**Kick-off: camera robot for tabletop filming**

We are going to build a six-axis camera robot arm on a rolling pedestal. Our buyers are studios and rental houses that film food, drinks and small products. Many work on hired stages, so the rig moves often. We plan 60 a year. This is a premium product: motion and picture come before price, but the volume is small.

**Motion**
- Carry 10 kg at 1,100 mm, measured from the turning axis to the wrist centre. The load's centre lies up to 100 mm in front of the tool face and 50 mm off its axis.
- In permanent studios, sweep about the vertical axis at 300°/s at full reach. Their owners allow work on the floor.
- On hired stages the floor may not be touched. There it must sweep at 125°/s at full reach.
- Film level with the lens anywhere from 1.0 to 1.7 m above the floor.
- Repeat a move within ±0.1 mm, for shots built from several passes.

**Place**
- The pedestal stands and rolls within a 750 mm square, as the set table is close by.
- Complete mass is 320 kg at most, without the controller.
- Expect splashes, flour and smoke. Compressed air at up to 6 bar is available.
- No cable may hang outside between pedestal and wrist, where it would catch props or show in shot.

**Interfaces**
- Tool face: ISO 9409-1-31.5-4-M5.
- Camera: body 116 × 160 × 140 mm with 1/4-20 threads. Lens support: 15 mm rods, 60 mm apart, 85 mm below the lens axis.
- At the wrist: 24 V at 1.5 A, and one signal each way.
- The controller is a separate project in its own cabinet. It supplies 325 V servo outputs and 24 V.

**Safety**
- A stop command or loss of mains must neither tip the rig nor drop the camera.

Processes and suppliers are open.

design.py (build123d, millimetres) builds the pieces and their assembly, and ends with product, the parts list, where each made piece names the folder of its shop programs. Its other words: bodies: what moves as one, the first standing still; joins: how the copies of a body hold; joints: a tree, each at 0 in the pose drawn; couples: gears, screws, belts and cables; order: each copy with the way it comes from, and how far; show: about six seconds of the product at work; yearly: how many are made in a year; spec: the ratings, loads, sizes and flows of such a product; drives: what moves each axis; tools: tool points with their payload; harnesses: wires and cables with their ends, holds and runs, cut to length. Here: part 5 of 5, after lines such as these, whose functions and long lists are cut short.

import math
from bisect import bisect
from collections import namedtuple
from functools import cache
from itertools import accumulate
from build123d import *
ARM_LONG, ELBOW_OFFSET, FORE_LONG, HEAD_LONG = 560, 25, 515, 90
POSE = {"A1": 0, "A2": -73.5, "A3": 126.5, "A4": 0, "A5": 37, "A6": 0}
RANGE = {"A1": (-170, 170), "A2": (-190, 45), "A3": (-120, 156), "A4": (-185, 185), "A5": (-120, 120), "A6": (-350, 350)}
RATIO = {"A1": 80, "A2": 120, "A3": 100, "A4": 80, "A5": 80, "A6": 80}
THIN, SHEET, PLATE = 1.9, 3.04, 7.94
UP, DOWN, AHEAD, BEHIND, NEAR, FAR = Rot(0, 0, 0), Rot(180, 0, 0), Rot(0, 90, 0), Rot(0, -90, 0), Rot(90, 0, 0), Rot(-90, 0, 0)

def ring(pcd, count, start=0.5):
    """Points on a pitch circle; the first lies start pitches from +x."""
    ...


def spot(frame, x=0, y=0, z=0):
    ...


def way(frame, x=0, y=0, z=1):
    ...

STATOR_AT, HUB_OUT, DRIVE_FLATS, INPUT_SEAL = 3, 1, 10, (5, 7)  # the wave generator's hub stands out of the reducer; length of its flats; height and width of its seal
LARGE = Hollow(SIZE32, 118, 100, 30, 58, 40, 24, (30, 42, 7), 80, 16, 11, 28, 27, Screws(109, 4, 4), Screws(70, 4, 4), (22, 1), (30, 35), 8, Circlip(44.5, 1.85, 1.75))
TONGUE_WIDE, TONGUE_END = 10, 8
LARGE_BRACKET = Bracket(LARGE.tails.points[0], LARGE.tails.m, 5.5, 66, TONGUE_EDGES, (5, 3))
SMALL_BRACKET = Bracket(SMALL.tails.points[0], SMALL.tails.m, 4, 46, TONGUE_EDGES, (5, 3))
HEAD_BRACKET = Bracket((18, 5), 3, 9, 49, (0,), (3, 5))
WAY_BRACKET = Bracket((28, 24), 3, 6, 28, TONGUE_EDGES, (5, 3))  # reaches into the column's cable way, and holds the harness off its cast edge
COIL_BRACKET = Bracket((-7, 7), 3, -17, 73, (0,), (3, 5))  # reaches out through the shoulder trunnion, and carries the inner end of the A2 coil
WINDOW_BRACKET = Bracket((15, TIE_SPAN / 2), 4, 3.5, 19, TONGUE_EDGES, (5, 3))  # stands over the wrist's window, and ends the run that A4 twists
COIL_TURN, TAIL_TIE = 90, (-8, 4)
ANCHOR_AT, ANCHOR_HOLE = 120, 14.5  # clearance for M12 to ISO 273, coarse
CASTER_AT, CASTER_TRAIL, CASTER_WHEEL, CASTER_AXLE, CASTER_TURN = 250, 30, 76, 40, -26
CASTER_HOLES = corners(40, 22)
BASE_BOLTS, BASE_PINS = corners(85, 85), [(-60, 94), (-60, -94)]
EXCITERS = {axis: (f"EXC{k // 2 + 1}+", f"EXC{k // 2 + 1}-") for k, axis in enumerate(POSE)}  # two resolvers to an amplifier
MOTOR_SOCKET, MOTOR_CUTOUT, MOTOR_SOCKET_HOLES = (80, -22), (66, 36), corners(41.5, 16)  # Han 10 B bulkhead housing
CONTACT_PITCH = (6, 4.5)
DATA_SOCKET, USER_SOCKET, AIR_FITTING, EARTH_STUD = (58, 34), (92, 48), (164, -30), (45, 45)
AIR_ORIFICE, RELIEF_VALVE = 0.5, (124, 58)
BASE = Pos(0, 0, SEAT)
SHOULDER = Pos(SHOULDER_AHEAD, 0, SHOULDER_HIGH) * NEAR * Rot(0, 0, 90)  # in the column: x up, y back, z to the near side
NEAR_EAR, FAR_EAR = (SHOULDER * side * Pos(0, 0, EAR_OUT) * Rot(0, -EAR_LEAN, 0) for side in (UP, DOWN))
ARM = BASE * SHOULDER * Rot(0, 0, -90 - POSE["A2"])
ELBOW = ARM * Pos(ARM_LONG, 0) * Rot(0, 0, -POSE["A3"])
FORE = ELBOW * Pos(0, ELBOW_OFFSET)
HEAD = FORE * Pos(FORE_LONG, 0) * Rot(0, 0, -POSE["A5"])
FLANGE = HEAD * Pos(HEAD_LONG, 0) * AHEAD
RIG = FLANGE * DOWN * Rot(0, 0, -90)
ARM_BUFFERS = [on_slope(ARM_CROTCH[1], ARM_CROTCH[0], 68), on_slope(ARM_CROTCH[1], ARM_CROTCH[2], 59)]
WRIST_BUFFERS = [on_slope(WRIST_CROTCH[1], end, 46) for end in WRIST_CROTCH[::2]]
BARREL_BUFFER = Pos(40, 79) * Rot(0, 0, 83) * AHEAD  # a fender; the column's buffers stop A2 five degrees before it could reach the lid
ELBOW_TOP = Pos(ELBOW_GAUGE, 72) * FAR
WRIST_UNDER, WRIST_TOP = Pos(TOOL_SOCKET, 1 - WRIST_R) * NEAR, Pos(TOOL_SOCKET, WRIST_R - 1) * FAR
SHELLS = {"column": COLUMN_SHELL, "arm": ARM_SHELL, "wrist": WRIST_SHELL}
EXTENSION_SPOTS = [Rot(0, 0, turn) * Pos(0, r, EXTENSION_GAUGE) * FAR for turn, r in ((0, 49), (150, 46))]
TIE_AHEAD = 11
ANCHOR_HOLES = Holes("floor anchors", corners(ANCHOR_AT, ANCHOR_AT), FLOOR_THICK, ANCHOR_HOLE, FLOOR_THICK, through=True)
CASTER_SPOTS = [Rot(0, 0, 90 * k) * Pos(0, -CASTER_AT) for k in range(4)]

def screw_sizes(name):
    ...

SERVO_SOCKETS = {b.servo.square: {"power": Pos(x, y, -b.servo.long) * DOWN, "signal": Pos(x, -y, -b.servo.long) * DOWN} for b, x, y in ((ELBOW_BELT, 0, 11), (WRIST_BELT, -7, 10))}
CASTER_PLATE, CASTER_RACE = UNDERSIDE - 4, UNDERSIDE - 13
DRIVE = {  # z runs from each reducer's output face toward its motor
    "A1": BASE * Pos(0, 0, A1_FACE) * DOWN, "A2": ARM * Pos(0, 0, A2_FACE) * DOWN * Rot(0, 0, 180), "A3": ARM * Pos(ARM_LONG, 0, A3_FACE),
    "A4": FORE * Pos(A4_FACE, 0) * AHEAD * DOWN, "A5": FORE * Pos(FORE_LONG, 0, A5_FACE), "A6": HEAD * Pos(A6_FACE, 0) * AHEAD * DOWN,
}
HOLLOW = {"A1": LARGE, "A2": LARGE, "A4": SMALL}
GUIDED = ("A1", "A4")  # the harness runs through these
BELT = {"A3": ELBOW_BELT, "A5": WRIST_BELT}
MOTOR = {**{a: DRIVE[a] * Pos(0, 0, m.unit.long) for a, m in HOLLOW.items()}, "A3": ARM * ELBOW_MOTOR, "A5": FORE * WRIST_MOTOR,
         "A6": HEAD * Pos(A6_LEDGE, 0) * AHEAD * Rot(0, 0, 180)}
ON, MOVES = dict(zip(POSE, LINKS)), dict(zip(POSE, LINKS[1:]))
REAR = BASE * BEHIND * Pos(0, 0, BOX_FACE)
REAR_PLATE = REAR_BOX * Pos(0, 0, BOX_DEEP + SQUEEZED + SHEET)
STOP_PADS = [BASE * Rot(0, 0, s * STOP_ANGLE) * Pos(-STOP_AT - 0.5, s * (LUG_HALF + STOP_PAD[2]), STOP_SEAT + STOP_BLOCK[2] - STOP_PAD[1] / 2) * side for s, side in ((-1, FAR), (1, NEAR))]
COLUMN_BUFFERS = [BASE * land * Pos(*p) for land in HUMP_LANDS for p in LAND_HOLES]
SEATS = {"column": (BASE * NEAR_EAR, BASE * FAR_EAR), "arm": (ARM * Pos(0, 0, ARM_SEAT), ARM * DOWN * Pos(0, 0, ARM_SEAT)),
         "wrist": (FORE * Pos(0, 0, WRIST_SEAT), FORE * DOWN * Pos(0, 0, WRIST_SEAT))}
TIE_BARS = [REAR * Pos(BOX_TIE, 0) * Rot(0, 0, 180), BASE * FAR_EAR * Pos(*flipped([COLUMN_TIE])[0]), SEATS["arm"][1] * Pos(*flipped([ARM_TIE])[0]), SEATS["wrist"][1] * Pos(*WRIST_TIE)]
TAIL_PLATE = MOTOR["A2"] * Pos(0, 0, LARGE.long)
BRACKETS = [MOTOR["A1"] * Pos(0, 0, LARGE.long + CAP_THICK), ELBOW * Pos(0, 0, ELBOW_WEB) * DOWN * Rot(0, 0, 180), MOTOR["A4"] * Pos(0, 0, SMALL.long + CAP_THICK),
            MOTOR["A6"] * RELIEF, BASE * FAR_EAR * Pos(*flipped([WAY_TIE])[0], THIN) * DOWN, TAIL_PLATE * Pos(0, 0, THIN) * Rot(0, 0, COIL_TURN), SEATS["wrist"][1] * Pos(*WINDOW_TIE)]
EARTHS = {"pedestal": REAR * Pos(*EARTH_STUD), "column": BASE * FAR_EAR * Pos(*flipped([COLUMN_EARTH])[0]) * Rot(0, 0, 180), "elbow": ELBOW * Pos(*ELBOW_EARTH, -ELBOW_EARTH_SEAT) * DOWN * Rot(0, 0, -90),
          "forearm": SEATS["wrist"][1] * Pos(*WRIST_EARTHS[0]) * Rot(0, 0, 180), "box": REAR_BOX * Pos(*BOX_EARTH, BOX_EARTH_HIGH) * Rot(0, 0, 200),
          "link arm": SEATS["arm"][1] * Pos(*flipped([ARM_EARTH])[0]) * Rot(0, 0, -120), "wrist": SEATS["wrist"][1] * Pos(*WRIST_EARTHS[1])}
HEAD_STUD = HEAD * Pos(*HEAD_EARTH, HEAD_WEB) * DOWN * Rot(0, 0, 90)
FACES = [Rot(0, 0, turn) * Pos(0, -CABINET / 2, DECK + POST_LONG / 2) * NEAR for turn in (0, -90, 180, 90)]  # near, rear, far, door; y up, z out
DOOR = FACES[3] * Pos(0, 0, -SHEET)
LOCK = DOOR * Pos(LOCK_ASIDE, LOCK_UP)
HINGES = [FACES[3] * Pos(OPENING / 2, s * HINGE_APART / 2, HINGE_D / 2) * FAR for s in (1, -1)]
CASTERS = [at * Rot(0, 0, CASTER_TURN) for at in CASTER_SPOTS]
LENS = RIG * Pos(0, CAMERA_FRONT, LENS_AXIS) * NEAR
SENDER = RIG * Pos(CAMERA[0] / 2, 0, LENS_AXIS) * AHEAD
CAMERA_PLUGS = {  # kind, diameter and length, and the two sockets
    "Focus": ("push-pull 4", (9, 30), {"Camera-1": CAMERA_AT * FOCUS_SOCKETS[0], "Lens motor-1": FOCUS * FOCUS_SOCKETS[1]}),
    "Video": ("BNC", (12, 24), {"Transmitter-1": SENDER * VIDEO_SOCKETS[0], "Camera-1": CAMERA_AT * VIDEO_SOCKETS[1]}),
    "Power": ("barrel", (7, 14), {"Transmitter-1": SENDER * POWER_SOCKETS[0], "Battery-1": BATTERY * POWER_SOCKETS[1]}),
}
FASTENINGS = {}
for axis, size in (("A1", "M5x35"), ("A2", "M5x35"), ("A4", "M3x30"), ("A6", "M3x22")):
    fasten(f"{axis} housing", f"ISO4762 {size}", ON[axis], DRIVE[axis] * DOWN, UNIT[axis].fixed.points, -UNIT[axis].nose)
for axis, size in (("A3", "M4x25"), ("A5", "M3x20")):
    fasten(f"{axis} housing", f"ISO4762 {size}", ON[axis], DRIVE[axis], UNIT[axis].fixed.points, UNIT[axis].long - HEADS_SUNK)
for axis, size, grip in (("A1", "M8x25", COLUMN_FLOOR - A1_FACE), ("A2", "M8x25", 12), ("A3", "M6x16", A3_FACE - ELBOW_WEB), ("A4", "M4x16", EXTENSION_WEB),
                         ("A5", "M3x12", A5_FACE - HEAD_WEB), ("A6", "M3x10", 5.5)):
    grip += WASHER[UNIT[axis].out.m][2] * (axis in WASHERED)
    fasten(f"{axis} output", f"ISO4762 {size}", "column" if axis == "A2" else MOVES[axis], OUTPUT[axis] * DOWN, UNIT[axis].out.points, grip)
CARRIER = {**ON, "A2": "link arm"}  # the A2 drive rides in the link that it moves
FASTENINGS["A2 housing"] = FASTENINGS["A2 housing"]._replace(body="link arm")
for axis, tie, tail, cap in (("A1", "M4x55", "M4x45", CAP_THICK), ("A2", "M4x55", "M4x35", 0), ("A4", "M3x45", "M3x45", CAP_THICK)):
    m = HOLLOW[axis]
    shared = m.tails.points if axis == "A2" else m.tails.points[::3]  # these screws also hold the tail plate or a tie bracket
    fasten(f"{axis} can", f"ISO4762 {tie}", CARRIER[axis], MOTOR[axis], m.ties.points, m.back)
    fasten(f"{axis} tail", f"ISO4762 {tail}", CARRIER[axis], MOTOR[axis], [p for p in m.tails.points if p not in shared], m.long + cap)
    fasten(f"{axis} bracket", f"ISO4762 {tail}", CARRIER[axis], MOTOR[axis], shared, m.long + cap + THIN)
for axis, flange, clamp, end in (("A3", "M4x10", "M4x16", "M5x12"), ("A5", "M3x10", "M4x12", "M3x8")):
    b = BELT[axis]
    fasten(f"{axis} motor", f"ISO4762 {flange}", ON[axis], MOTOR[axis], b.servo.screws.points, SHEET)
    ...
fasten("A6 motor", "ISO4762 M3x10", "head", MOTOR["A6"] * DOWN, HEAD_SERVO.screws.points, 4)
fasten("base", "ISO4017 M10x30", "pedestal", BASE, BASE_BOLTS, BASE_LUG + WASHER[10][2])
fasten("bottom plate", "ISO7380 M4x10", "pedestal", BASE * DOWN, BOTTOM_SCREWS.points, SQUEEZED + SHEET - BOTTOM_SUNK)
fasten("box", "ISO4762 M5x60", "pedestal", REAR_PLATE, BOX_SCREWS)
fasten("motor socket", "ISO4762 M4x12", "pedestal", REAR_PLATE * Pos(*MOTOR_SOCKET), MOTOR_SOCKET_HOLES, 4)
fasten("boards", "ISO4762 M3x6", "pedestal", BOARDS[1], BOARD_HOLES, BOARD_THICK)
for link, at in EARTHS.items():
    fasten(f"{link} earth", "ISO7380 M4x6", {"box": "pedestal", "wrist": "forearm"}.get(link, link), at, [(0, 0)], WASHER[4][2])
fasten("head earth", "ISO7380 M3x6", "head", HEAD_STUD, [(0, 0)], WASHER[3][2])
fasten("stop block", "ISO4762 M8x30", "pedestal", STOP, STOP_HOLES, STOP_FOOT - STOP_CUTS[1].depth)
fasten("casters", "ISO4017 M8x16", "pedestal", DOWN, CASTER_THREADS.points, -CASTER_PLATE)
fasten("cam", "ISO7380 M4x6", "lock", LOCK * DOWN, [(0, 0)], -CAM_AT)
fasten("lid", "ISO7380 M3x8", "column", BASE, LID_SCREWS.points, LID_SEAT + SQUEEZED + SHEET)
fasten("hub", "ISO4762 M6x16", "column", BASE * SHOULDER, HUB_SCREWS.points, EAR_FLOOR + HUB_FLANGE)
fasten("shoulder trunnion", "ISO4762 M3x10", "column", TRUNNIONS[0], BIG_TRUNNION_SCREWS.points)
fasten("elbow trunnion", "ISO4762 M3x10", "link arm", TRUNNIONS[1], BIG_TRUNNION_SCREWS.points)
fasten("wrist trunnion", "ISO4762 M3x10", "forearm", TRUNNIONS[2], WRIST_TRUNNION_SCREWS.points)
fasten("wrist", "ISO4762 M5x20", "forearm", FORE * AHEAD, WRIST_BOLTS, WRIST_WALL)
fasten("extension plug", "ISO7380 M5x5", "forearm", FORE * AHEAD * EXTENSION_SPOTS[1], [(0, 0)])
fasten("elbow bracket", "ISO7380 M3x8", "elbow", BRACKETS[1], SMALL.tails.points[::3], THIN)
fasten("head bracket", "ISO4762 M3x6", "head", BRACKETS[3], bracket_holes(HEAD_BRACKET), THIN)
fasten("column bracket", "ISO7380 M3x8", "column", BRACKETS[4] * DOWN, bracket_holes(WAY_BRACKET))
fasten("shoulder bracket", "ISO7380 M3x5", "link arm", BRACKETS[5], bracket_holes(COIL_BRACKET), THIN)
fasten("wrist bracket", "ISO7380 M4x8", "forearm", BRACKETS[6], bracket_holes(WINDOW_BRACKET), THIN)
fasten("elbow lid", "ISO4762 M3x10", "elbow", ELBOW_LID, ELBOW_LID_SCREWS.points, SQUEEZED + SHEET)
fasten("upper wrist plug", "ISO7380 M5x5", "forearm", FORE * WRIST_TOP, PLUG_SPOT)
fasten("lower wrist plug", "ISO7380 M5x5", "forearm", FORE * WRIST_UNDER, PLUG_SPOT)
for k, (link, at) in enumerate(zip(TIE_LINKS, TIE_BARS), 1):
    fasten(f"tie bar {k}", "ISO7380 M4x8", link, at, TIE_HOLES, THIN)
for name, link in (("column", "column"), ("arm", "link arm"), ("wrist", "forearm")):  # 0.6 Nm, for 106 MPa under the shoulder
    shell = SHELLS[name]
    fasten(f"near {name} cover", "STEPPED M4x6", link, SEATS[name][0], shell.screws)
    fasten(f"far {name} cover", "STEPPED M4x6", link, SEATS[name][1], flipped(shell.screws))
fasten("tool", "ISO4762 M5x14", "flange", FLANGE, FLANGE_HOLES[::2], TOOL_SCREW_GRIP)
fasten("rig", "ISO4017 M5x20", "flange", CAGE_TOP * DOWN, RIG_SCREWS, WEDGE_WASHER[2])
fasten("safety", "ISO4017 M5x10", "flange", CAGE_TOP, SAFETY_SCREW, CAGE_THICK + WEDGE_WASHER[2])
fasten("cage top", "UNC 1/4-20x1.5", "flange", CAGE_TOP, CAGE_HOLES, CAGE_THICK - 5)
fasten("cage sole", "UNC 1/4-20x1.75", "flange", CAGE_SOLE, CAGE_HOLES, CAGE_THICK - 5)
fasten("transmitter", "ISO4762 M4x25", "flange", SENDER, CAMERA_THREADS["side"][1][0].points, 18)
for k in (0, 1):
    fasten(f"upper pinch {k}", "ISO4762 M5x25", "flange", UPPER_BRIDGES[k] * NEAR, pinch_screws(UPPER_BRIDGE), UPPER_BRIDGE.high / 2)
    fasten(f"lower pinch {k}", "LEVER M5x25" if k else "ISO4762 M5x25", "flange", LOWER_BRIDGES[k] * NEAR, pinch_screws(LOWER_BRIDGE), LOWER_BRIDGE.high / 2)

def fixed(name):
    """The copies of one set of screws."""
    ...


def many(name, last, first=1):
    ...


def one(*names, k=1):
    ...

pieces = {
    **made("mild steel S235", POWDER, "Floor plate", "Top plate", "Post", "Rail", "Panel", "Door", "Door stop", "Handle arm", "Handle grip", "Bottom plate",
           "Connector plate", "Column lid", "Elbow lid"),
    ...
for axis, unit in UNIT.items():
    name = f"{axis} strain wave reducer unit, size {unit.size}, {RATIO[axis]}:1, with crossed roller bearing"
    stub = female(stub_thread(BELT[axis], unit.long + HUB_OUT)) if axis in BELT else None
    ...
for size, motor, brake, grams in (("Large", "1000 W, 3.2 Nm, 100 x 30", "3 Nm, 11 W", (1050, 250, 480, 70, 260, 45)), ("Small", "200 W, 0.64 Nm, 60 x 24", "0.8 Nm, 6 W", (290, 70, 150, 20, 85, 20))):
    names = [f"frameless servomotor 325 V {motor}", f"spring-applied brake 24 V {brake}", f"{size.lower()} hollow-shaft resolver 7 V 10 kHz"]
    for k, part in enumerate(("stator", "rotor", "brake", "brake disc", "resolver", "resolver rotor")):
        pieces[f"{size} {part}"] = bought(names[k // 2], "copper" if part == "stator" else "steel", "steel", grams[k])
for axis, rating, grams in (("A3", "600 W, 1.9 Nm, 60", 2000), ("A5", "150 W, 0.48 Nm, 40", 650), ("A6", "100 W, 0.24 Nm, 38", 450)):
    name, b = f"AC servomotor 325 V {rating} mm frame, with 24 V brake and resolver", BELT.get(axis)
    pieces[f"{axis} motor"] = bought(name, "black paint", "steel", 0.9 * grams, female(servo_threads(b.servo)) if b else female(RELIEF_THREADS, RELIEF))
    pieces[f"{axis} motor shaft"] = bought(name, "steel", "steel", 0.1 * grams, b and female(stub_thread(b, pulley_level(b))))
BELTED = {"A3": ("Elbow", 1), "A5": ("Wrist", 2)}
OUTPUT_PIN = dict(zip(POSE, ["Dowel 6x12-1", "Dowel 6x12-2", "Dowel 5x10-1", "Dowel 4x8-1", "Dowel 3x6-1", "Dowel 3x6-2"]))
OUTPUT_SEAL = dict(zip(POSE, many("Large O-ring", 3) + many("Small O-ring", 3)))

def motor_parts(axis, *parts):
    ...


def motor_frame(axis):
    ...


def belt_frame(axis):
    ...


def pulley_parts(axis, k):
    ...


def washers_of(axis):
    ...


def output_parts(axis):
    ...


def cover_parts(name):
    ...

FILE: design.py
bodies = {
    "pedestal": ["Floor plate-1", "Base-1", *motor_frame("A1")],
    "column": [*one("Column", "Column lid", "Lid gasket", "Shoulder hub", "Shoulder trunnion", "Grommet", "Large guide tube", "Support bearing inner"), "Tie bar-2", "Earth lock washer-2",
               "Large tube bush-2", "Column tie bracket-1", "Dowel 8x16-1", "Mastering plug-1", *many("Column buffer", 4), *output_parts("A1"), *output_parts("A2"), *cover_parts("column")],
    "link arm": [*one("Link arm", "Elbow trunnion", "Support bearing outer", "Shoulder buffer", "Tail plate", "Elbow bearing inner"), "Mastering plug-2", "Large lip seal-2", "Tie bar-3", *many("Fork buffer", 2),
                 "Shoulder tie bracket-1", "Earth lock washer-6", *motor_frame("A2"), *belt_frame("A3"), *cover_parts("arm")],
    "elbow": [*one("Elbow housing", "Forearm lip seal", "Gauge cartridge", "Elbow bearing outer", "Elbow lid", "Elbow gasket"), "Earth lock washer-3", *many("Small tie bracket", 2),
              *output_parts("A3"), *motor_frame("A4")],
    "forearm": [*one("Extension", "Wrist housing", "Wrist trunnion", "Wrist bearing inner", "Small guide tube", "Tool socket"), "Gauge cartridge-2", "Mastering plug-3", "Tie bar-4", "Wrist tie bracket-1", "Small tube bush-2",
                "Dowel 4x8-2", "Earth lock washer-4", "Earth lock washer-7", *many("Wrist buffer", 2), *many("Blanking plug", 4), *output_parts("A4"), *belt_frame("A5"), *cover_parts("wrist")],
    "head": [*one("Wrist head", "Wrist bearing outer", "A6 reducer housing", "A6 motor", "Flange lip seal", "Head tie bracket", "Head lock washer"), *output_parts("A5")],
    "flange": [*one("Tool flange", "Camera adapter", "Cage top", "Cage sole", "Camera", "Lens", "Lens cap", "Lens motor", "Transmitter", "Battery"), "Dowel 5x10-2", *many("Wedge washer", 3), *output_parts("A6"),
               *(c for name in ("Upper rod bridge", "Lower rod bridge", "Upper rod", "Lower rod", "Focus plug", "Video plug", "Power plug") for c in many(name, 2))],
    **{f"{a} rotor": [f"{a} wave generator-1", *motor_parts(a, "rotor shaft", "rotor", "tail bearing inner", "brake disc", "resolver rotor")] for a in HOLLOW},
    **{f"{a} input": [f"{a} wave generator-1", *pulley_parts(a, 2)] for a in BELT},
    **{f"{a} rotor": [f"{a} motor shaft-1", *pulley_parts(a, 1)] for a in BELT},
    "A6 rotor": one("A6 wave generator", "A6 motor shaft"),
    "door": ["Door-1", "Lock body-1", "Lock nut-1", "Handle grip-4", *many("Handle arm", 8, 7), *many("Hinge door half", 2)],
    "lock": one("Lock plug", "Lock cam", "Key ring", "Spare key"),
    **{f"caster {part} {k}": [f"Caster {part}-{k}"] for k in range(1, 5) for part in ("fork", "wheel")},
}
for name, f in FASTENINGS.items():
    bodies[f.body] += fixed(name)

joins = [
    # MIG fillet welds; the bead round the foot of the cabinet is left as laid, and is not drawn
    *([c, "Floor plate-1", "weld"] for c in many("Post", 4) + many("Rail", 4)),
    *([c, "Top plate-1", "weld"] for c in many("Post", 4) + many("Rail", 8, 5)),
    *([f"Rail-{k + 1}", f"Post-{(k - turn) % 4 + 1}", "weld"] for k in range(8) for turn in (0, 1)),
    # Each panel stands on its lower rail; stitches from inside also bridge its gaps to the posts and the upper rail
    *([f"Panel-{k}", f"Rail-{k}", "weld"] for k in (1, 2, 3)),
    *([f"Handle arm-{k + 1}", other, "weld"] for k in range(8) for other in (f"Handle grip-{k // 2 + 1}", [*many("Rail", 7, 5), "Door-1"][k // 2])),
    *([f"Hinge {half} half-{k}", other, "weld"] for k in (1, 2) for half, other in (("pin", "Post-3"), ("door", "Door-1"))),
    ["Door stop-1", "Post-4", "weld"], ["Key ring-1", "Lock plug-1", "linked"], ["Spare key-1", "Key ring-1", "linked"],
    *([c, "Top plate-1", "press"] for c in one("Base pin", "Diamond pin")), *([c, "Stop block-1", "glue"] for c in many("Stop pad", 2)),
    *([OUTPUT_PIN[a], "Shoulder hub-1" if a == "A2" else f"{a} reducer output-1", "press"] for a in POSE),
    *([*motor_parts(a, *pair), how] for a in HOLLOW for *pair, how in (("stator", "motor can", "glue"), ("rotor", "rotor shaft", "glue"), ("resolver rotor", "rotor shaft", "glue"),
                                                                      ("tail bearing outer", "motor can", "press"), ("tail bearing inner", "rotor shaft", "press"))),
    ["Large guide tube-1", "A1 reducer output-1", "glue"], ["Small guide tube-1", "A4 reducer output-1", "glue"],
    *([*motor_parts(a, "tube bush", "tail cap"), "press"] for a in GUIDED),
    # Retaining compound of medium strength, which lets go for service.
    ["Support bearing inner-1", "Shoulder trunnion-1", "glue"], ["Elbow bearing inner-1", "Elbow trunnion-1", "glue"], ["Wrist bearing inner-1", "Wrist trunnion-1", "glue"],
    *([*motor_parts(a, "rotor shaft"), f"{a} wave generator-1", "glue"] for a in HOLLOW),
    *([c, other, "press"] for other, copies in {
        "Base-1": ["Large lip seal-1"], "Link arm-1": ["Large lip seal-2", "Support bearing outer-1", "Anvil pin-1"], "Elbow housing-1": ["Forearm lip seal-1", "Elbow bearing outer-1"],
        "Column-1": ["Dowel 8x16-1"], "Extension-1": ["Dowel 4x8-2", "Small tube bush-2"], "Wrist housing-1": ["Anvil pin-2", *many("Blanking plug", 4)], "Wrist head-1": ["Flange lip seal-1", "Wrist bearing outer-1"],
        "Camera adapter-1": ["Dowel 5x10-2"], "Lens-1": ["Lens cap-1"], **{f"{name} trunnion-1": [f"Mastering plug-{k}"] for k, name in enumerate(("Shoulder", "Elbow", "Wrist"), 1)},
    }.items() for c in copies),
    *([f"{level} rod-{k}", f"{level} rod bridge-{n}", "clamp"] for level in ("Upper", "Lower") for k in (1, 2) for n in (1, 2)),
    ["Lens motor-1", "Upper rod-1", "clamp"],
    # The camera's plugs hold by their own latch, bayonet or contact spring
    *([f"{name} plug-{k}", on, "press"] for name, (_, _, places) in CAMERA_PLUGS.items() for k, on in enumerate(places, 1)),
]

AXES = {"A1": DRIVE["A1"], "A2": ARM * DOWN, "A3": ELBOW * DOWN, "A4": DRIVE["A4"], "A5": HEAD * DOWN, "A6": DRIVE["A6"]}


def hinge(name, on, moves, frame, **more):
    return {"name": name, "type": "hinge", "on": on, "moves": moves, "at": spot(frame), "axis": way(frame), **more}


joints = [
    # Each range is the arm's own; the controller keeps the camera clear of arm and pedestal within them.
    *(hinge(a, ON[a], MOVES[a], AXES[a], range=[end - POSE[a] for end in RANGE[a]]) for a in POSE),
    *(hinge(f"{a} rotor", CARRIER[a], f"{a} rotor", MOTOR[a] * (UP if a in HOLLOW else DOWN)) for a in POSE),
    *(hinge(f"{a} input", ON[a], f"{a} input", DRIVE[a] * DOWN) for a in BELT),
    hinge("door", "pedestal", "door", HINGES[0], range=[0, 120], after={"lock": 90}),
    hinge("lock", "door", "lock", LOCK, range=[0, 90], holds_by=["Lock plug-1", "Lock body-1"]),
    *(hinge(f"caster swivel {k}", "pedestal", f"caster fork {k}", at * Pos(0, 0, CASTER_RACE)) for k, at in enumerate(CASTERS, 1)),
    *(hinge(f"caster wheel {k}", f"caster fork {k}", f"caster wheel {k}", at * Pos(0, -CASTER_TRAIL, CASTER_AXLE) * AHEAD) for k, at in enumerate(CASTERS, 1)),
]
couples = [
    *({"follows": f"{a} {'input' if a in BELT else 'rotor'}", "drive": a, "ratio": -RATIO[a] if a == "A2" else RATIO[a],
       "between": one(f"{a} wave generator", f"{a} reducer {'housing' if a == 'A2' else 'output'}"), "unit": True} for a in POSE),
    *({"follows": f"{a} rotor", "drive": f"{a} input", "between": many(f"{name} pulley", 2), "belt": f"{name} belt-1"} for a, (name, _) in BELTED.items()),
]
# Rated: the motor's torque through the gearing at about 75%, within the reducer's limit for mean torque. Peak: the reducer's repeated peak.
# Stretched out with 10 kg, A2 holds 262 Nm, A3 105, A4 and A5 21, and A6 5; what is left to the peak speeds them up.
# The speeds hold at any reach with the pedestal bolted down. Standing free, it keeps to the limits under "installation".
# The A2 brake holds 3 Nm x 120 = 360 Nm, between the load and the reducer's peak. It closes at rest; if a fault closes it at 125 deg/s, standing free, two feet hop 10 mm at most.
drives = [{"joint": a, "by": motor_parts(a, "stator", "rotor") if a in HOLLOW else one(f"{a} motor", f"{a} motor shaft"), "rated": rated, "peak": peak, "speed": speed, "brake": True}
          for a, rated, peak, speed in (("A1", 192, 395, 300), ("A2", 280, 459, 225), ("A3", 140, 204, 330), ("A4", 38, 96, 360), ("A5", 28, 56, 360), ("A6", 14, 30, 433))]


# ---------------------------------------------------------------- order of assembly
def put(copies, frame=None, travel=80):
    """One step: the copies come in from the frame's +z."""
    return {"put": [copies] if isinstance(copies, str) else copies, **({} if frame is None else {"from": way(frame), "travel": travel})}


def tighten(*names):
    return [put(fixed(name), f.places[0], screw_sizes(f.size)[1] + 1) for name in names if (f := FASTENINGS[name]).places]


def group(name, *steps):
    return {"group": name, "steps": list(steps)}


def on_a_stand(name, *steps):
    """A group with groups of its own, which are built first."""
    return [*(step for step in steps if "group" in step), group(name, *(step for step in steps if "group" not in step))]


def on_reducer(name, axis, *steps):
    """A group that starts from a reducer. Its maker presses the dowel into the bare output ring, on an anvil, so that no force passes the bearing.
    A2's dowel stands in the hub instead, as that output must slide between the column's ears."""
    output, out = f"{axis} reducer output-1", DRIVE[axis] * DOWN
    pinned = [group(f"{axis} output ring", put(output), put(OUTPUT_PIN[axis], out, 20))] * (axis != "A2")
    unit = [f"{axis} reducer housing-1", f"@{axis} output ring" if pinned else output, f"{axis} wave generator-1", *many(f"{axis} input seal", axis in HOLLOW)]
    return [*pinned, group(f"{axis} {name}", put(unit), put(OUTPUT_SEAL[axis], out, 20), *steps)]


def output_steps(axis):
    return [put(washers_of(axis), DRIVE[axis] * DOWN, 20), *tighten(f"{axis} output")]


def hollow_drive(axis, bracket, *last):
    """The motor is built whole, each ring of its bearing pressed on a tube of its own; then it slides into the reducer by hand."""
    at, parts = MOTOR[axis], lambda *names: motor_parts(axis, *names)
    cap = [group(f"{axis} cap", put(parts("tail cap")), put(parts("tube bush"), at * DOWN))] * (axis in GUIDED)
    return [group(f"{axis} rotor", put(parts("rotor shaft")), put(parts("rotor"), at)), *cap,
            group(f"{axis} motor", put(parts("motor can")), put(parts("tail bearing outer", "tail bearing inner"), at * DOWN), put(parts("circlip"), at * DOWN), put(parts("stator"), at * DOWN),
                  put(f"@{axis} rotor", at * DOWN), put(parts("brake", "brake disc"), at), put(parts("resolver", "resolver rotor"), at),
                  *[put(f"@{axis} cap", at)] * len(cap), put(bracket, at), *tighten(f"{axis} tail", f"{axis} bracket")),
            *on_reducer("drive", axis, put(f"@{axis} motor", at), *tighten(f"{axis} can"), *last)]


def belt_drive(axis):
    (name, k), at = BELTED[axis], MOTOR[axis]
    (key, wheel, washer), (key_2, wheel_2, washer_2) = pulley_parts(axis, 1), pulley_parts(axis, 2)
    return [group(f"{axis} motor", put(f"{name} motor plate-1"), put(f"Adjuster lock nut-{k}", at), *tighten(f"{axis} adjuster"),
                  put(one(f"{axis} motor", f"{axis} motor shaft"), at * DOWN), *tighten(f"{axis} motor"), put(key, at * AHEAD, 10), put(wheel, at)),
            put(f"Anvil pin-{k}", at), put(f"@{axis} motor", at, 160), put(many("Washer M4", 2 * k, 2 * k - 1), at), *tighten(f"{axis} plate"),
            put(key_2, DRIVE[axis] * AHEAD, 10), put(wheel_2, at), put(f"{name} belt-1", at), put([washer, washer_2], at), *tighten(f"{axis} rotor pulley", f"{axis} input pulley")]


def cover_steps(name):
    return [step for k, cover in enumerate((f"Near {name} cover", f"Far {name} cover")) for step in
            (put(f"{name.capitalize()} gasket-{k + 1}", SEATS[name][k]), put(f"{cover}-1", SEATS[name][k]), *tighten(cover.lower()))]


def earth_steps(*links):
    return [*(put(earth_washer(link), EARTHS[link], 120) for link in links), *tighten(*(f"{link} earth" for link in links))]


def earth_washer(link):
    return f"Earth lock washer-{list(EARTHS).index(link) + 1}"


def handle_steps(k):
    return [put(many("Handle arm", 2 * k, 2 * k - 1), FACES[k - 1]), put(f"Handle grip-{k}", FACES[k - 1])]


arm_order = on_a_stand(
    "arm",
    # base and column; the base stays open below until the harness is in
    put("Base-1"), *hollow_drive("A1", "Large tie bracket-1", put("Large guide tube-1", UP, 130)),
    put("@A1 drive", UP, 200), *tighten("A1 housing"), put("Large lip seal-1", UP), put("Stop block-1", UP), *tighten("stop block"),
    *(put(f"Stop pad-{k}", at, 10) for k, at in enumerate(STOP_PADS, 1)),
    put("Large tube bush-2", UP), put("Column-1", UP), *output_steps("A1"),
    # the arm's loom is drawn through A1 and tied to the column's bracket while the lid is still off
    put("Column tie bracket-1", BASE * FAR_EAR), *tighten("column bracket"), put("Lid gasket-1", UP, 200), put("Column lid-1", UP, 200), *tighten("lid"),
    *(put(f"Column buffer-{k}", at, 10) for k, at in enumerate(COLUMN_BUFFERS, 1)),
    # link arm
    *hollow_drive("A2", "Tail plate-1"),
    group("link arm", put("Link arm-1"), put(one("Support bearing outer", "Support bearing inner"), ARM, 160), put("@A2 drive", ARM, 140), *tighten("A2 housing"), put("Large lip seal-2", ARM),
          put("Shoulder buffer-1", ARM * BARREL_BUFFER), *(put(f"Fork buffer-{k}", ARM * at, 10) for k, at in enumerate(ARM_BUFFERS, 1))),
    group("hub", put("Shoulder hub-1"), put(OUTPUT_PIN["A2"], ARM * DOWN, 20)),
    put("@link arm", ARM * AHEAD, 200), put("Dowel 8x16-1", ARM), put("@hub", ARM), *tighten("A2 output", "hub"),
    put("Shoulder trunnion-1", ARM * DOWN), *tighten("shoulder trunnion"), put("Grommet-1", ARM * DOWN),
    # elbow
    *hollow_drive("A4", "Small tie bracket-2", put("Small guide tube-1", FORE * AHEAD, 110)),
    group("elbow", put("Elbow housing-1"), put("@A4 drive", FORE * AHEAD, 160), *tighten("A4 housing"), put("Forearm lip seal-1", FORE * AHEAD),
          put("Small tie bracket-1", ARM * DOWN, 110), *tighten("elbow bracket"), put("Gauge cartridge-1", ELBOW * ELBOW_TOP)),
    *on_reducer("reducer", "A3"), put("@elbow", ELBOW * AHEAD, 200), put("Elbow drum seal-1", ARM), put("@A3 reducer", ARM), *tighten("A3 housing"), *output_steps("A3"),
    put(one("Elbow bearing outer", "Elbow bearing inner"), ARM * DOWN), put("Elbow trunnion-1", ARM * DOWN), *tighten("elbow trunnion"), *belt_drive("A3"),
    # forearm and wrist
    group("extension", put("Extension-1"), put("Small tube bush-2", FORE * BEHIND)),
    put("@extension", FORE * AHEAD), *output_steps("A4"), *tighten("extension plug"), put("Gauge cartridge-2", FORE * AHEAD * EXTENSION_SPOTS[0]),
    put("Dowel 4x8-2", FORE * AHEAD), put("Wrist housing-1", FORE * AHEAD), *tighten("wrist", "upper wrist plug", "lower wrist plug"),
    put(many("Blanking plug", 4), FORE * AHEAD, 130), put("Tool socket-1", FORE * WRIST_UNDER), *(put(f"Wrist buffer-{k}", FORE * at, 10) for k, at in enumerate(WRIST_BUFFERS, 1)),
    *on_reducer("reducer", "A5"), put("Wrist head-1", HEAD * AHEAD, 120), put("Wrist drum seal-1", FORE), put("@A5 reducer", FORE), *tighten("A5 housing"), *output_steps("A5"),
    # the head's earth wire is screwed on before the motor covers its stud
    put("Head lock washer-1", HEAD_STUD, 120), *tighten("head earth"),
    *on_reducer("drive", "A6", put(one("A6 motor", "A6 motor shaft"), DRIVE["A6"]), *tighten("A6 motor")),
    put("@A6 drive", FLANGE, 120), *tighten("A6 housing"), put("Flange lip seal-1", FLANGE), put("Tool flange-1", FLANGE), *tighten("A6 output"),
    put("Head tie bracket-1", FORE * DOWN), *tighten("head bracket"),
    put(one("Wrist bearing outer", "Wrist bearing inner"), FORE * DOWN), put("Wrist trunnion-1", FORE * DOWN), *tighten("wrist trunnion"), *belt_drive("A5"),
    # boards and harness
    *(step for k, at in enumerate(TIE_BARS, 1) for step in (put(f"Tie bar-{k}", at), *tighten(f"tie bar {k}"))),
    put("Shoulder tie bracket-1", TAIL_PLATE), put("Wrist tie bracket-1", BRACKETS[6]),
    *tighten("shoulder bracket", "wrist bracket"),
    put(many("Short spacer", 4), REAR), put("Resolver board-1", REAR), put(many("Long spacer", 4), REAR), put("Interface board-1", REAR), *tighten("boards"),
    # the looms are laid once the lock washers lie ready, and the earth screws then go in through their lugs
    *earth_steps("pedestal", "column", "link arm", "elbow", "forearm", "wrist"),
    put("Box gasket-1", REAR), put("Connector box-1", REAR), *earth_steps("box"), put("Box gasket-2", REAR),
    group("connector plate", put("Connector plate-1"), put(one("Motor socket", "Air fitting", "Relief valve", "Data socket", "Signal socket"), REAR), *tighten("motor socket"),
          put(["Fitting nut-1", *many("Socket nut", 3), *many("Motor socket nut", 4)], REAR * DOWN)),
    put("@connector plate", REAR), *tighten("box"),
    # the axes are mastered, and the openings closed
    put(many("Mastering plug", 3), FAR, 10), *({"put": [c], "path": [[0, out, 0], [60 * v for v in way(ELBOW * AHEAD)]]} for c, out in (("Elbow gasket-1", 8), ("Elbow lid-1", 6))), *tighten("elbow lid"),
    put("Bottom gasket-1", DOWN), put("Bottom plate-1", DOWN), *tighten("bottom plate"), *(step for name in SHELLS for step in cover_steps(name)),
)

order = [
    # the pedestal; its lock goes in after welding and coating, with the door swung open, and here before the top plate
    put("Floor plate-1"), put(many("Post", 4), UP), *(put([f"Rail-{k}", f"Rail-{k + 4}"], FACES[k - 1]) for k in range(1, 5)),
    *(put(f"Panel-{k}", FACES[k - 1]) for k in (1, 2, 3)), put("Door stop-1", FACES[3]), *(step for k in (1, 2, 3) for step in handle_steps(k)),
    group("door", put("Door-1"), *handle_steps(4), *(put(one("Hinge door half", "Hinge pin half", k=k), DOOR) for k in (1, 2)),
          put(one("Lock body", "Lock plug"), DOOR), put("Lock nut-1", DOOR * DOWN, 10)), put("@door", DOOR),
    *({"put": copies, "path": [[-60, 0, 0], [0, 0, 260]]} for copies in (["Lock cam-1"], fixed("cam"))), put("Top plate-1", UP),
    put("Spare key-1", DOOR, 20), {"put": ["Key ring-1"], "in_place": "opened"},
    *(put(one("Caster plate", "Caster fork", "Caster wheel", k=k), DOWN) for k in range(1, 5)),
    *({"put": [c], "path": [[0, 0, -18], way_round, [0, 0, -90]]} for c, way_round in zip(fixed("casters"), (spot(DOWN * Rot(*at.orientation), x, y) for at in CASTER_SPOTS for x, y in CASTER_HOLES))),
    put(many("Foot lock nut", 4), DOWN), *(put(one("Levelling foot", "Foot pad", k=k), DOWN, 200) for k in range(1, 5)), put(one("Base pin", "Diamond pin"), UP),
    # the arm, lifted on whole
    *arm_order, put("@arm", UP),
    *({"put": [c], "path": [[0, 0, 31], [0, math.copysign(60, y), 0]]} for copies in (many("Washer M10", 4), fixed("base")) for c, (x, y) in zip(copies, BASE_BOLTS)),
    put("Dowel 5x10-2", FLANGE), put("Camera adapter-1", FLANGE), *tighten("tool"),
    # the camera rig is built on the bench and slid in; it hangs in the dovetail while its screws go in
    group("upper rods", put(many("Upper rod bridge", 2)), put(many("Upper rod", 2), NEAR, 380), *tighten("upper pinch 0", "upper pinch 1")),
    group("camera", put(one("Camera", "Lens", "Battery")), put(many("Lower rod bridge", 2), DOWN), put("Cage sole-1", DOWN), *tighten("cage sole"), put(many("Lower rod", 2), NEAR, 360),
          *tighten("lower pinch 0", "lower pinch 1"), put("Transmitter-1", SENDER), *tighten("transmitter"), put("@upper rods", UP), put("Cage top-1", UP), *tighten("cage top"),
          put("Lens motor-1", LENS, 200), put("Lens cap-1", LENS),
          *({"put": [f"{name} plug-{k}"], "path": [[8 * v for v in way(at)], [-50 if name == "Focus" else 50, 0, 0]]}
            for name, (_, _, places) in CAMERA_PLUGS.items() for k, at in enumerate(places.values(), 1))),
    put("@camera", NEAR, 200), *({"put": copies, "path": [[0, 0, lift], [0, 100, 0]]}
                                 for copies, lift in ((["Wedge washer-3"], 1), (fixed("safety"), 10.5), (many("Wedge washer", 2), -1), (fixed("rig"), -20.3))),
]

# The controller has a cabinet of its own, with the six servo drives, the brake outputs and the stop circuit (IEC 60204-1, category 1): on the stop button,
#   and on loss of mains from its DC link and buffered 24 V, it ramps the axes down within the pedestal's limit, and then cuts the drives and lets the brakes close.
# Motor socket: a 325 V three-phase drive for each axis (rated/peak: A1 4.3/8.9 A, A2 4.3/7.1, A3 3/4.4, A4 1.4/3.5, A5 1.1/2.2, A6 0.9/1.9),
#   a 24 V output for each brake (0.5 A at most), and earth. They reach each motor through the base, arm and head looms.
#   Every casting has an earth stud and every motor an earth wire; the head's stud is wired to a second one in the wrist. No earth wire is under AWG20.
# The 24 V and resolver circuits are PELV. In the arm they share no plug with a phase: 325 V runs in Mini-Fit and Micro-Fit housings (600 V), which fit nothing else.
#   Beside the phases, their single wires have 600 V insulation of their own, and their pairs an earthed screen.
# Data socket, B-coded so that the user lead does not fit: 24 V, 0.4 A and RS-485 for the resolver board, which feeds and reads each resolver through three screened pairs.
# User socket: 24 V, one output of 0.3 A with a resetting fuse, and one input; they pass the interface board and its 3 A fuse, and end at the tool socket under the wrist.
# Camera: its own 14.4 V battery, which also feeds the focus motor and the transmitter.
# The looms' screens end on pin 7 (PE) of their plug at the board, and those of a motor's own leads on its frame; they are not listed as cores
PHASES = {"A1": ("AWG20", 4.3), "A2": ("AWG20", 4.3), "A3": ("AWG22", 3), "A4": ("AWG24", 1.4), "A5": ("AWG26", 1.1), "A6": ("AWG26", 0.9)}
PAIR_D, EARTH_WIRE = 1.5, "AWG20 green-yellow PTFE 600 V"


def wire_end(copy, by, frame, **more):
    """The wires leave along the frame's z, side by side along its y."""
    return {"on": copy, "by": by, "at": spot(frame), "out": way(frame), "row": way(frame, 0, 1, 0), **more}


def bar_tie(k, bundle, aside=0):
    return {"tie": f"Tie bar-{k}", "at": spot(TIE_BARS[k - 1], TIE_AHEAD, aside, THIN + bundle / 2), "along": way(TIE_BARS[k - 1], 1, 0, 0)}


def axis_tie(copy, frame, bracket):
    return {"tie": copy, "at": spot(frame, 0, 0, bracket.long - TONGUE_END), "along": way(frame)}


def cross_tie(copy, frame, bracket, bundle):
    return {"tie": copy, "at": spot(frame, bracket.off - bundle / 2, 0, bracket.long - 3), "along": way(frame, 0, 1, 0)}


def breakout(link, frame, at, along):
    return {"body": link, "at": spot(frame, *at), "along": way(frame, *along)}


def led(frame, *points):
    return [spot(frame, *p) for p in points]


# The arm loom plugs into the base loom by four unlike plugs: three with the phases and earths of these axes and links, and one with the brakes.
FEEDS = {"shoulder feed": (["A2"], ["column", "link arm"]), "elbow feed": (["A3", "A4"], ["elbow", "forearm"]), "wrist feed": (["A5", "A6"], [])}
TRUNK, FED = [*FEEDS, "brake feed"], list(POSE)[1:]
POWER_PLUG, SIGNAL_PLUG = "Micro-Fit 2x2", "DF11 2x4"  # 9.8 and 11.2 over their corners, for the 12 mm bore of A4
# Inline pairs: kind, link and place, with z toward the half that brings the supply.
INLINE = {"A1 power": ("Mini-Fit 2x2", "pedestal", BASE * Pos(-48, 0, 92) * DOWN), "A1 signal": (SIGNAL_PLUG, "pedestal", BASE * Pos(-50, 24, 92) * DOWN),
          **{name: (kind, "pedestal", BASE * Pos(-30, y, 38) * BEHIND) for name, kind, y in zip(TRUNK, ("Mini-Fit 2x3", "Micro-Fit 2x5", "Micro-Fit 2x4", "DF11 2x5"), (-26, -46, 26, 46))},
          "A2 power": ("Mini-Fit 2x2", "link arm", ARM * Pos(341, 31, -36) * DOWN), "A2 signal": (SIGNAL_PLUG, "link arm", ARM * Pos(341, 2, -36) * DOWN),
          "A4 power": (POWER_PLUG, "elbow", FORE * Pos(88, -13, -24) * BEHIND), "A4 signal": (SIGNAL_PLUG, "elbow", FORE * Pos(88, 13, -24) * BEHIND),
          "A6 power": (POWER_PLUG, "forearm", FORE * Pos(400, 23, -68) * BEHIND), "A6 signal": (SIGNAL_PLUG, "forearm", FORE * Pos(398, -23, -70) * BEHIND),
          "tool": ("Nano-Fit 2x2", "forearm", FORE * Pos(380, -16, -30) * DOWN)}


def inline(name, mates, side=UP):
    kind, link, at = INLINE[name]
    return {"body": link, "by": kind, "at": spot(at), "out": way(at * side), "row": way(at, 0, 1, 0), "mates": mates, "keyed": "numbered sleeves"}


def ring_lug(washer, at, m, **more):
    return {**wire_end(washer, f"ring M{m}", at * NEAR, **more), "row": way(at)}


def earth_lug(link, **more):
    return ring_lug(earth_washer(link), EARTHS[link], 4, **more)


def servo_plugs(axis):
    return {f"{axis} {kind}": wire_end(f"{axis} motor-1", by, MOTOR[axis] * at, keyed="numbered sleeves")
            for (kind, at), by in zip(SERVO_SOCKETS[BELT[axis].servo.square].items(), (POWER_PLUG, SIGNAL_PLUG))}


def board_plug(axis):
    return {"board": "Resolver board-1", "ref": f"J{axis[1]}", "keyed": "numbered sleeves"}


def motor_pins(axis):
    return pins(f"{axis} power", 4) + pins(f"{axis} signal", 2, 6)


def feed_pins(axis):
    power = next(pins(name, 4, 4 * axes.index(axis)) for name, (axes, _) in FEEDS.items() if axis in axes)
    return power + pins("brake feed", 2, 2 * FED.index(axis))


def motor_wires(axis, starts, ends):
    size, amps = PHASES[axis]
    cores = [*((f"{axis}_{phase}", f"{size} {colour} PTFE 600 V", amps) for phase, colour in zip("UVW", ("brown", "black", "grey"))), ("PE", EARTH_WIRE, 0),
             (f"{axis}_BRAKE+", "AWG26 red PTFE 600 V", 0.5), (f"{axis}_BRAKE-", "AWG26 blue PTFE 600 V", 0.5)]
    return [[net, start, end, *core] for (net, *core), start, end in zip(cores, starts, ends)]


def pins(end, count, first=0):
    return [f"{end}.{first + k + 1}" for k in range(count)]


def resolver_pairs(axis, start, plug):
    pairs = [zip(EXCITERS[axis], ("white", "brown")), ((f"{axis}_SIN", "yellow"), ("REF", "blue")), ((f"{axis}_COS", "red"), ("REF", "black"))]
    return [{"kind": "2x0.05 screened twisted pair robot cable", "d": PAIR_D, "from": start, "to": plug,
             "cores": [[net, str(pin), str(pin), colour, 0.05] for pin, (net, colour) in enumerate(pair, 2 * k + 1)]} for k, pair in enumerate(pairs)]


def four_wires(starts, ends, size, cores):
    return [[net, start, end, f"{size} {colour} PTFE 600 V", amps] for (net, amps), start, end, colour in zip(cores, starts, ends, ("brown", "blue", "black", "white"))]


def sleeved(*via):
    return {"via": list(via), "cover": "braid"}


ROUND_PINS = [f"socket.{k}" for k in (1, 3, 4, 2)]  # supply, return and two signals, to IEC 61076-2
TOOL_LINES = [("TOOL_24V", 2), ("USER_0V", 2), ("TOOL_OUT", 0.3), ("TOOL_IN", 0.01)]
INSERT = REAR_PLATE * Pos(*MOTOR_SOCKET, -9) * DOWN
# Each loom is finished and tested on the bench. The arm loom is drawn through A1 and the cable way before the column's lid goes on, and later through the link arm to the wrist;
# its plugs pass the guide tubes one behind the other, so the A1 or A4 drive comes off it with no contact drawn.
# Ties and plugs are reached through the base's bottom, the far trunnions, the far windows and the elbow's lid.
# Where they twist, the fine-stranded wires lie loose and greased, with no sleeve. Each joint's run is tied with the axis at the middle of its range.
LAID = earth_washer("wrist")
BOND_PINS = {link: pin for name, (axes, links) in FEEDS.items() for link, pin in zip(links, pins(name, len(links), 4 * len(axes)))}
base_harness = {
    "name": "Base", "after": LAID,
    "ends": {"motors": wire_end("Motor socket-1", "ferrule", INSERT, pins={str(k + 1): spot(INSERT, CONTACT_PITCH[0] * (k // 6 - 3), CONTACT_PITCH[1] * (k % 6 - 2.5)) for k in range(40)}),
             "A1 plug": board_plug("A1"), **{name: inline(name, f"{name}.plug") for name in ("A1 power", "A1 signal")}, **{name: inline(name, f"Arm.{name}") for name in TRUNK}},
    "holds": {"box": bar_tie(1, 10, -4.5), "base": breakout("pedestal", BASE, (-92, -4, 42), (1, 0, 0))},
    "runs": [["motors", 85, *led(REAR, (98, -15, 26), (100, -5, 9)), "box"], ["A1 plug", 68, "box"],
             sleeved("box", 80, *led(BASE, (-137, -5, 45)), "base"), ["base", 65, "A1 power"], ["base", 76, "A1 signal"],
             *(["base", long, name] for name, long in zip(TRUNK, (62, 76, 68, 86)))],
    "wires": [*(wire for k, axis in enumerate(POSE) for wire in motor_wires(axis, pins("motors", 6, 6 * k), feed_pins(axis) if axis in FED else motor_pins(axis))),
              *(["PE", start, end, EARTH_WIRE, 0] for start, end in zip(pins("motors", 4, 36), BOND_PINS.values()))],
    "cables": resolver_pairs("A1", "A1 plug", "A1 signal"),
}
A2_COIL = [(*ring(96 - 5 * k, 1, (120 - 60 * k) / 360)[0], -101 - 2 * k) for k in range(9)]
arm_harness = {
    "name": "Arm", "after": LAID,
    "ends": {**{name: inline(name, f"Base.{name}", DOWN) for name in TRUNK},
             **{f"{link} earth": earth_lug(link) for link in BOND_PINS},
             **{f"{axis} plug": board_plug(axis) for axis in FED},
             "tool plug": {"board": "Interface board-1", "ref": "J2", "keyed": "marked sleeve"},
             "tool": inline("tool", "Tool socket.plug"),
             **{name: inline(name, f"{name}.plug") for name in ("A2 power", "A2 signal", "A4 power", "A4 signal")},
             **{name: inline(name, f"Head.{name}") for name in ("A6 power", "A6 signal")}, **servo_plugs("A3"), **servo_plugs("A5")},
    "holds": {"box": bar_tie(1, 8, 4.5), "A1 tail": axis_tie("Large tie bracket-1", BRACKETS[0], LARGE_BRACKET),
              "cable way": {**axis_tie("Column tie bracket-1", BRACKETS[4], WAY_BRACKET), "after": fixed("column bracket")[-1]},
              "ear": bar_tie(2, 11.5), "A2 coil": cross_tie("Shoulder tie bracket-1", BRACKETS[5], COIL_BRACKET, 11.5),
              "A2 tail": {"tie": "Tail plate-1", "at": spot(TAIL_PLATE, *TAIL_TIE, THIN + 5.6), "along": way(ARM, 1, 0, 0)},
              "arm window": breakout("link arm", ARM, (348, 16, -58), (4, 0, -3)),
              "arm": bar_tie(3, 9), "A3 web": axis_tie("Small tie bracket-1", BRACKETS[1], SMALL_BRACKET), "A4 tail": axis_tie("Small tie bracket-2", BRACKETS[2], SMALL_BRACKET),
              "wrist window": axis_tie("Wrist tie bracket-1", BRACKETS[6], WINDOW_BRACKET)},
    "runs": [*([f"{axis} plug", long, "box"] for axis, long in zip(FED, (60, 55, 60, 68, 78))), ["tool plug", 60, "box"],
             sleeved("box", 195, *led(BASE, (-137, 5, 45), (-85, 6, 36), (-15, 0, 32)), "A1 tail"), *([name, long, "A1 tail"] for name, long in zip(TRUNK, (52, 70, 54, 74))),
             # A1 twists the run between these two ties, which touches nothing but its guide tube and bushes.
             ["A1 tail", 278, *led(BASE, (0, 0, 130), (0, 0, 245), (0, 28, 280)), "cable way"], sleeved("cable way", 80, *led(BASE, (0, 92, 279), (0, 99, 300)), "ear"),
             # Over A2 the bundle lies in a turn and a half under the far cover, which wind and unwind like a clock spring.
             sleeved("ear", 410, *led(BASE * SHOULDER, *A2_COIL), "A2 coil"),
             sleeved("A2 coil", 93, *led(ARM, (-14, -12, -108), (-12, 0, -86), (-12, 4, -62)), "A2 tail"),
             sleeved("A2 tail", 362, *led(ARM, (45, 6, -50), (120, 20, -30), (300, 18, -44)), "arm window"), ["arm window", 90, *led(ARM, (385, 0, -78)), "arm"],
             *(["arm window", long, *led(ARM, point), end] for end, long, point in (("A2 power", 80, (352, 32, -84)), ("A2 signal", 90, (352, 0, -84)),
                                                                                   ("A3 power", 75, (372, 27, -82)), ("A3 signal", 75, (372, 6, -80)))),
             ["column earth", 60, "ear"], ["arm window", 50, "link arm earth"], ["A3 web", 150, *led(ELBOW, (20, 10, 20), (75, 22, -30)), "elbow earth"],
             ["arm", 235, *led(ARM, (500, 6, -92), (545, 0, -90), (ARM_LONG, 0, -50)), "A3 web"],
             sleeved("A3 web", 115, *led(ELBOW, (20, 8, 22), (52, 22, 8)), "A4 tail"), ["A3 web", 115, *led(ELBOW, (20, 2, 20)), "A4 power"], ["A3 web", 128, *led(ELBOW, (14, 18, 20)), "A4 signal"],
             ["A4 tail", 334, *led(FORE, (240, 0, 0), (355, 0, -8), (376, 0, -30)), "wrist window"],
             *(["wrist window", long, *led(FORE, point), end] for end, long, point in (("A5 power", 68, (392, 6, -73)), ("A5 signal", 74, (392, -5, -73)), ("tool", 55, (379, -9, -72)),
                                                                                      ("A6 power", 44, (372, 12, -74)), ("A6 signal", 50, (374, -12, -76)), ("forearm earth", 62, (393, 9, -68))))],
    "wires": [*(wire for axis in FED for wire in motor_wires(axis, feed_pins(axis), motor_pins(axis))),
              *four_wires(pins("tool plug", 4), pins("tool", 4), "AWG24", TOOL_LINES),
              *(["PE", pin, f"{link} earth.1", EARTH_WIRE, 0] for link, pin in BOND_PINS.items())],
    "cables": [pair for axis in FED for pair in resolver_pairs(axis, f"{axis} plug", f"{axis} signal")],
}
HEAD_LEADS = [(x, k - (count - 1) / 2) for x, count in ((4.5, 8), (-4.5, 4)) for k in range(count)]  # resolver and brake, then phases and earth
head_harness = {
    "name": "Head", "after": LAID,
    "ends": {**{name: inline(name, f"Arm.{name}", DOWN) for name in ("A6 power", "A6 signal")},
             "motor": wire_end("A6 motor-1", "lead", BRACKETS[3], pins={str(k): spot(BRACKETS[3], *at) for k, at in enumerate(HEAD_LEADS, 1)}),
             "wrist earth": earth_lug("wrist"), "head earth": ring_lug("Head lock washer-1", HEAD_STUD, 3, after="Head lock washer-1")},
    "holds": {"wrist": bar_tie(4, 5), "head": cross_tie("Head tie bracket-1", BRACKETS[3], HEAD_BRACKET, 4.8), "fork": breakout("head", HEAD, (0, 2, -40), (0, 0, 1))},
    "runs": [["A6 power", 40, "wrist"], ["A6 signal", 45, "wrist"], ["wrist earth", 42, "wrist"],
             # Over A5 the wires lie in three quarters of a turn, which winds and unwinds like a clock spring.
             ["wrist", 169, *led(FORE, (480, 12, -63), (520, 27, -63), (544, 8, -64), (536, -15, -65), (515, -15, -65)), "head"],
             ["head", 42, *led(HEAD, (-3, 10, -58)), "fork", 22, "motor"], ["fork", 102, *led(HEAD, (1, 10, -25), (0, 23, -14), (-10, 26, 4), (-19, 20, 19)), "head earth"]],
    "wires": [*motor_wires("A6", motor_pins("A6"), pins("motor", 4, 8) + pins("motor", 2, 6)), ["PE", "wrist earth.1", "head earth.1", EARTH_WIRE, 0]],
    "cables": resolver_pairs("A6", "A6 signal", "motor"),
}


def motor_leads(axis, loom, lengths, points=()):
    """A stator's four leads get their housing when the motor is built, once they are through the can."""
    m, plug = HOLLOW[axis], lambda name: inline(f"{axis} {name}", f"{loom}.{axis} {name}", DOWN)
    rim = lambda turn, z: Rot(0, 0, turn) * Pos(-m.brake_d / 2, 0, z) * BEHIND
    exits = {"stator": Pos(-m.leads, 0, STATOR_AT + m.stack), "brake": rim(20, m.back + m.brake / 2), "resolver": rim(30, m.long - m.resolver / 2)}
    ends = {part: wire_end(*motor_parts(axis, part), "lead", MOTOR[axis] * at, pitch=1.5 if m is LARGE else 1) for part, at in exits.items()}
    runs = [{"via": [part, long, *points, "plug"], **({"cover": "braid"} if points else {})} for part, long in zip(exits, lengths)]
    wires = motor_wires(axis, pins("plug", 4) + pins("plug", 2, 6), pins("stator", 4) + pins("brake", 2))
    return [{"name": f"{axis} power", "after": LAID, "ends": {"plug": {**plug("power"), "fitted_in_place": True}, "stator": ends.pop("stator")}, "runs": runs[:1], "wires": wires[:4]},
            {"name": f"{axis} signal", "after": LAID, "ends": {"plug": plug("signal"), **ends}, "runs": runs[1:], "wires": wires[4:], "cables": resolver_pairs(axis, "resolver", "plug")}]


def socket_leads(name, socket, at, plug, size, long, cores):
    return {"name": name, "after": LAID, "ends": {"socket": wire_end(socket, "lead", at * DOWN, pitch=1.6), "plug": plug},
            "runs": [{"via": ["socket", long, "plug"], "cover": "twisted"}], "wires": four_wires(ROUND_PINS, pins("plug", 4), size, cores)}


def camera_lead(name, kind, d, amps, long, *points):
    """A ready-made lead between two like plugs."""
    by, size, places = CAMERA_PLUGS[name]
    ends = {end: wire_end(on, by, at * Pos(0, 0, size[1]), drawn=f"{name} plug-{k}") for k, (end, (on, at)) in enumerate(zip("ab", places.items()), 1)}
    return {"name": f"{name} lead", "ends": ends, "runs": [["a", long, *led(RIG, *points), "b"]], "cables": [{"kind": kind, "d": d, "from": "a", "to": "b", "amps": amps}]}


harnesses = [
    base_harness, arm_harness, head_harness,
    *motor_leads("A1", "Base", (70, 64, 54)), *motor_leads("A2", "Arm", (345, 355, 365), led(ARM, (100, 10, -25), (300, 18, 10))), *motor_leads("A4", "Arm", (120, 104, 90)),
    socket_leads("Data socket", "Data socket-1", REAR_PLATE * Pos(*DATA_SOCKET, -12), {"board": "Resolver board-1", "ref": "J7"}, "AWG26", 105,
                 [("+24V", 0.4), ("GND", 0.4), ("RS485_A", 0.03), ("RS485_B", 0.03)]),
    socket_leads("User socket", "Signal socket-1", REAR_PLATE * Pos(*USER_SOCKET, -12), {"board": "Interface board-1", "ref": "J1"}, "AWG22", 70,
                 [("USER_24V", 2), ("USER_0V", 2), ("USER_OUT", 0.01), ("USER_IN", 0.01)]),
    socket_leads("Tool socket", "Tool socket-1", FORE * WRIST_UNDER * Pos(0, 0, -7), inline("tool", "Arm.tool", DOWN), "AWG24", 70, TOOL_LINES),
    {"name": "Earth", "after": LAID, "runs": [["socket", 100, *led(REAR, (48, -8, 24), (45, 12, 14)), "stud"], ["socket", 80, "box"]],
     "wires": [["PE", f"socket.{k}", f"{end}.1", "1.5 mm2 green-yellow flex"] for k, end in enumerate(("stud", "box"), 1)],
     "ends": {"socket": wire_end("Motor socket-1", "ferrule", INSERT * Pos(-29, 0), pitch=8), "stud": earth_lug("pedestal"), "box": earth_lug("box", after=earth_washer("box"))}},
    camera_lead("Focus", "4x0.14 cable", 3.5, 0.8, 255, (-87, 40, -208), (-62, 0, -200), (-68, -45, -150)),
    camera_lead("Video", "coax", 3, 0.01, 150, (95, 0, -186), (106, -10, -220), (86, -18, -234)),
    camera_lead("Power", "2x0.14 cable", 2.2, 0.6, 190, (92, 38, -16), (102, 25, -32), (92, 45, -75)),
]

# The controller starts with the free-standing limits at every power-up; the bolted-down ones are released by key,
# and only if the force washers under all four anchor nuts read 5 kN or more, with the arm at rest before each move.
installation = {
    "bolted down": {"floor_anchors": f"{len(ANCHOR_HOLES.points)} x M12 through Floor plate-1, 15 Nm, 10 kN working load each, with a 20 kN force washer under each nut that must read 5 kN", "tilting_newton_metres": 4500, "A1_speed_at_full_reach": drives[0]["speed"]},
    "free-standing": {"tilting_newton_metres": 470, "A1_speed_at_full_reach": 125},
}

product = {
    "name": "Six-axis camera robot on a rolling pedestal",
    "yearly": 60,
    "pieces": pieces, "bodies": bodies, "joins": joins, "joints": joints, "couples": couples, "drives": drives, "order": order, "harnesses": harnesses,
    "tools": [{"on": "Tool flange-1", "at": spot(FLANGE), "payload_kg": 10}],
    "show": [{"move": dict(zip(POSE, angles)), "seconds": seconds} for *angles, seconds in (
        (-45, 10, -15, 0, 5, -45, 1.2), (0, 35, -60, 0, 25, -90, 1), (50, 20, -30, 35, 15, -150, 1.2), (130, -15, -45, -30, 60, -120, 1.6), (0, 0, 0, 0, 0, 0, 1.6))],
    # The arm weighs 56 kg; 205 kg for the pedestal and 7 kg for the camera rig are estimates.
    "spec": {"grams": 268000, "mates": [["Tool flange-1", "PCD 31.5"], ["Floor plate-1", f"holes {2 * ANCHOR_AT}"]], "installation": installation,
             "flows": [{"of": "air", "bar": 0.02, "in": spot(REAR_PLATE, *AIR_FITTING, 38), "out": spot(REAR_PLATE, *RELIEF_VALVE, 3)}]},
}
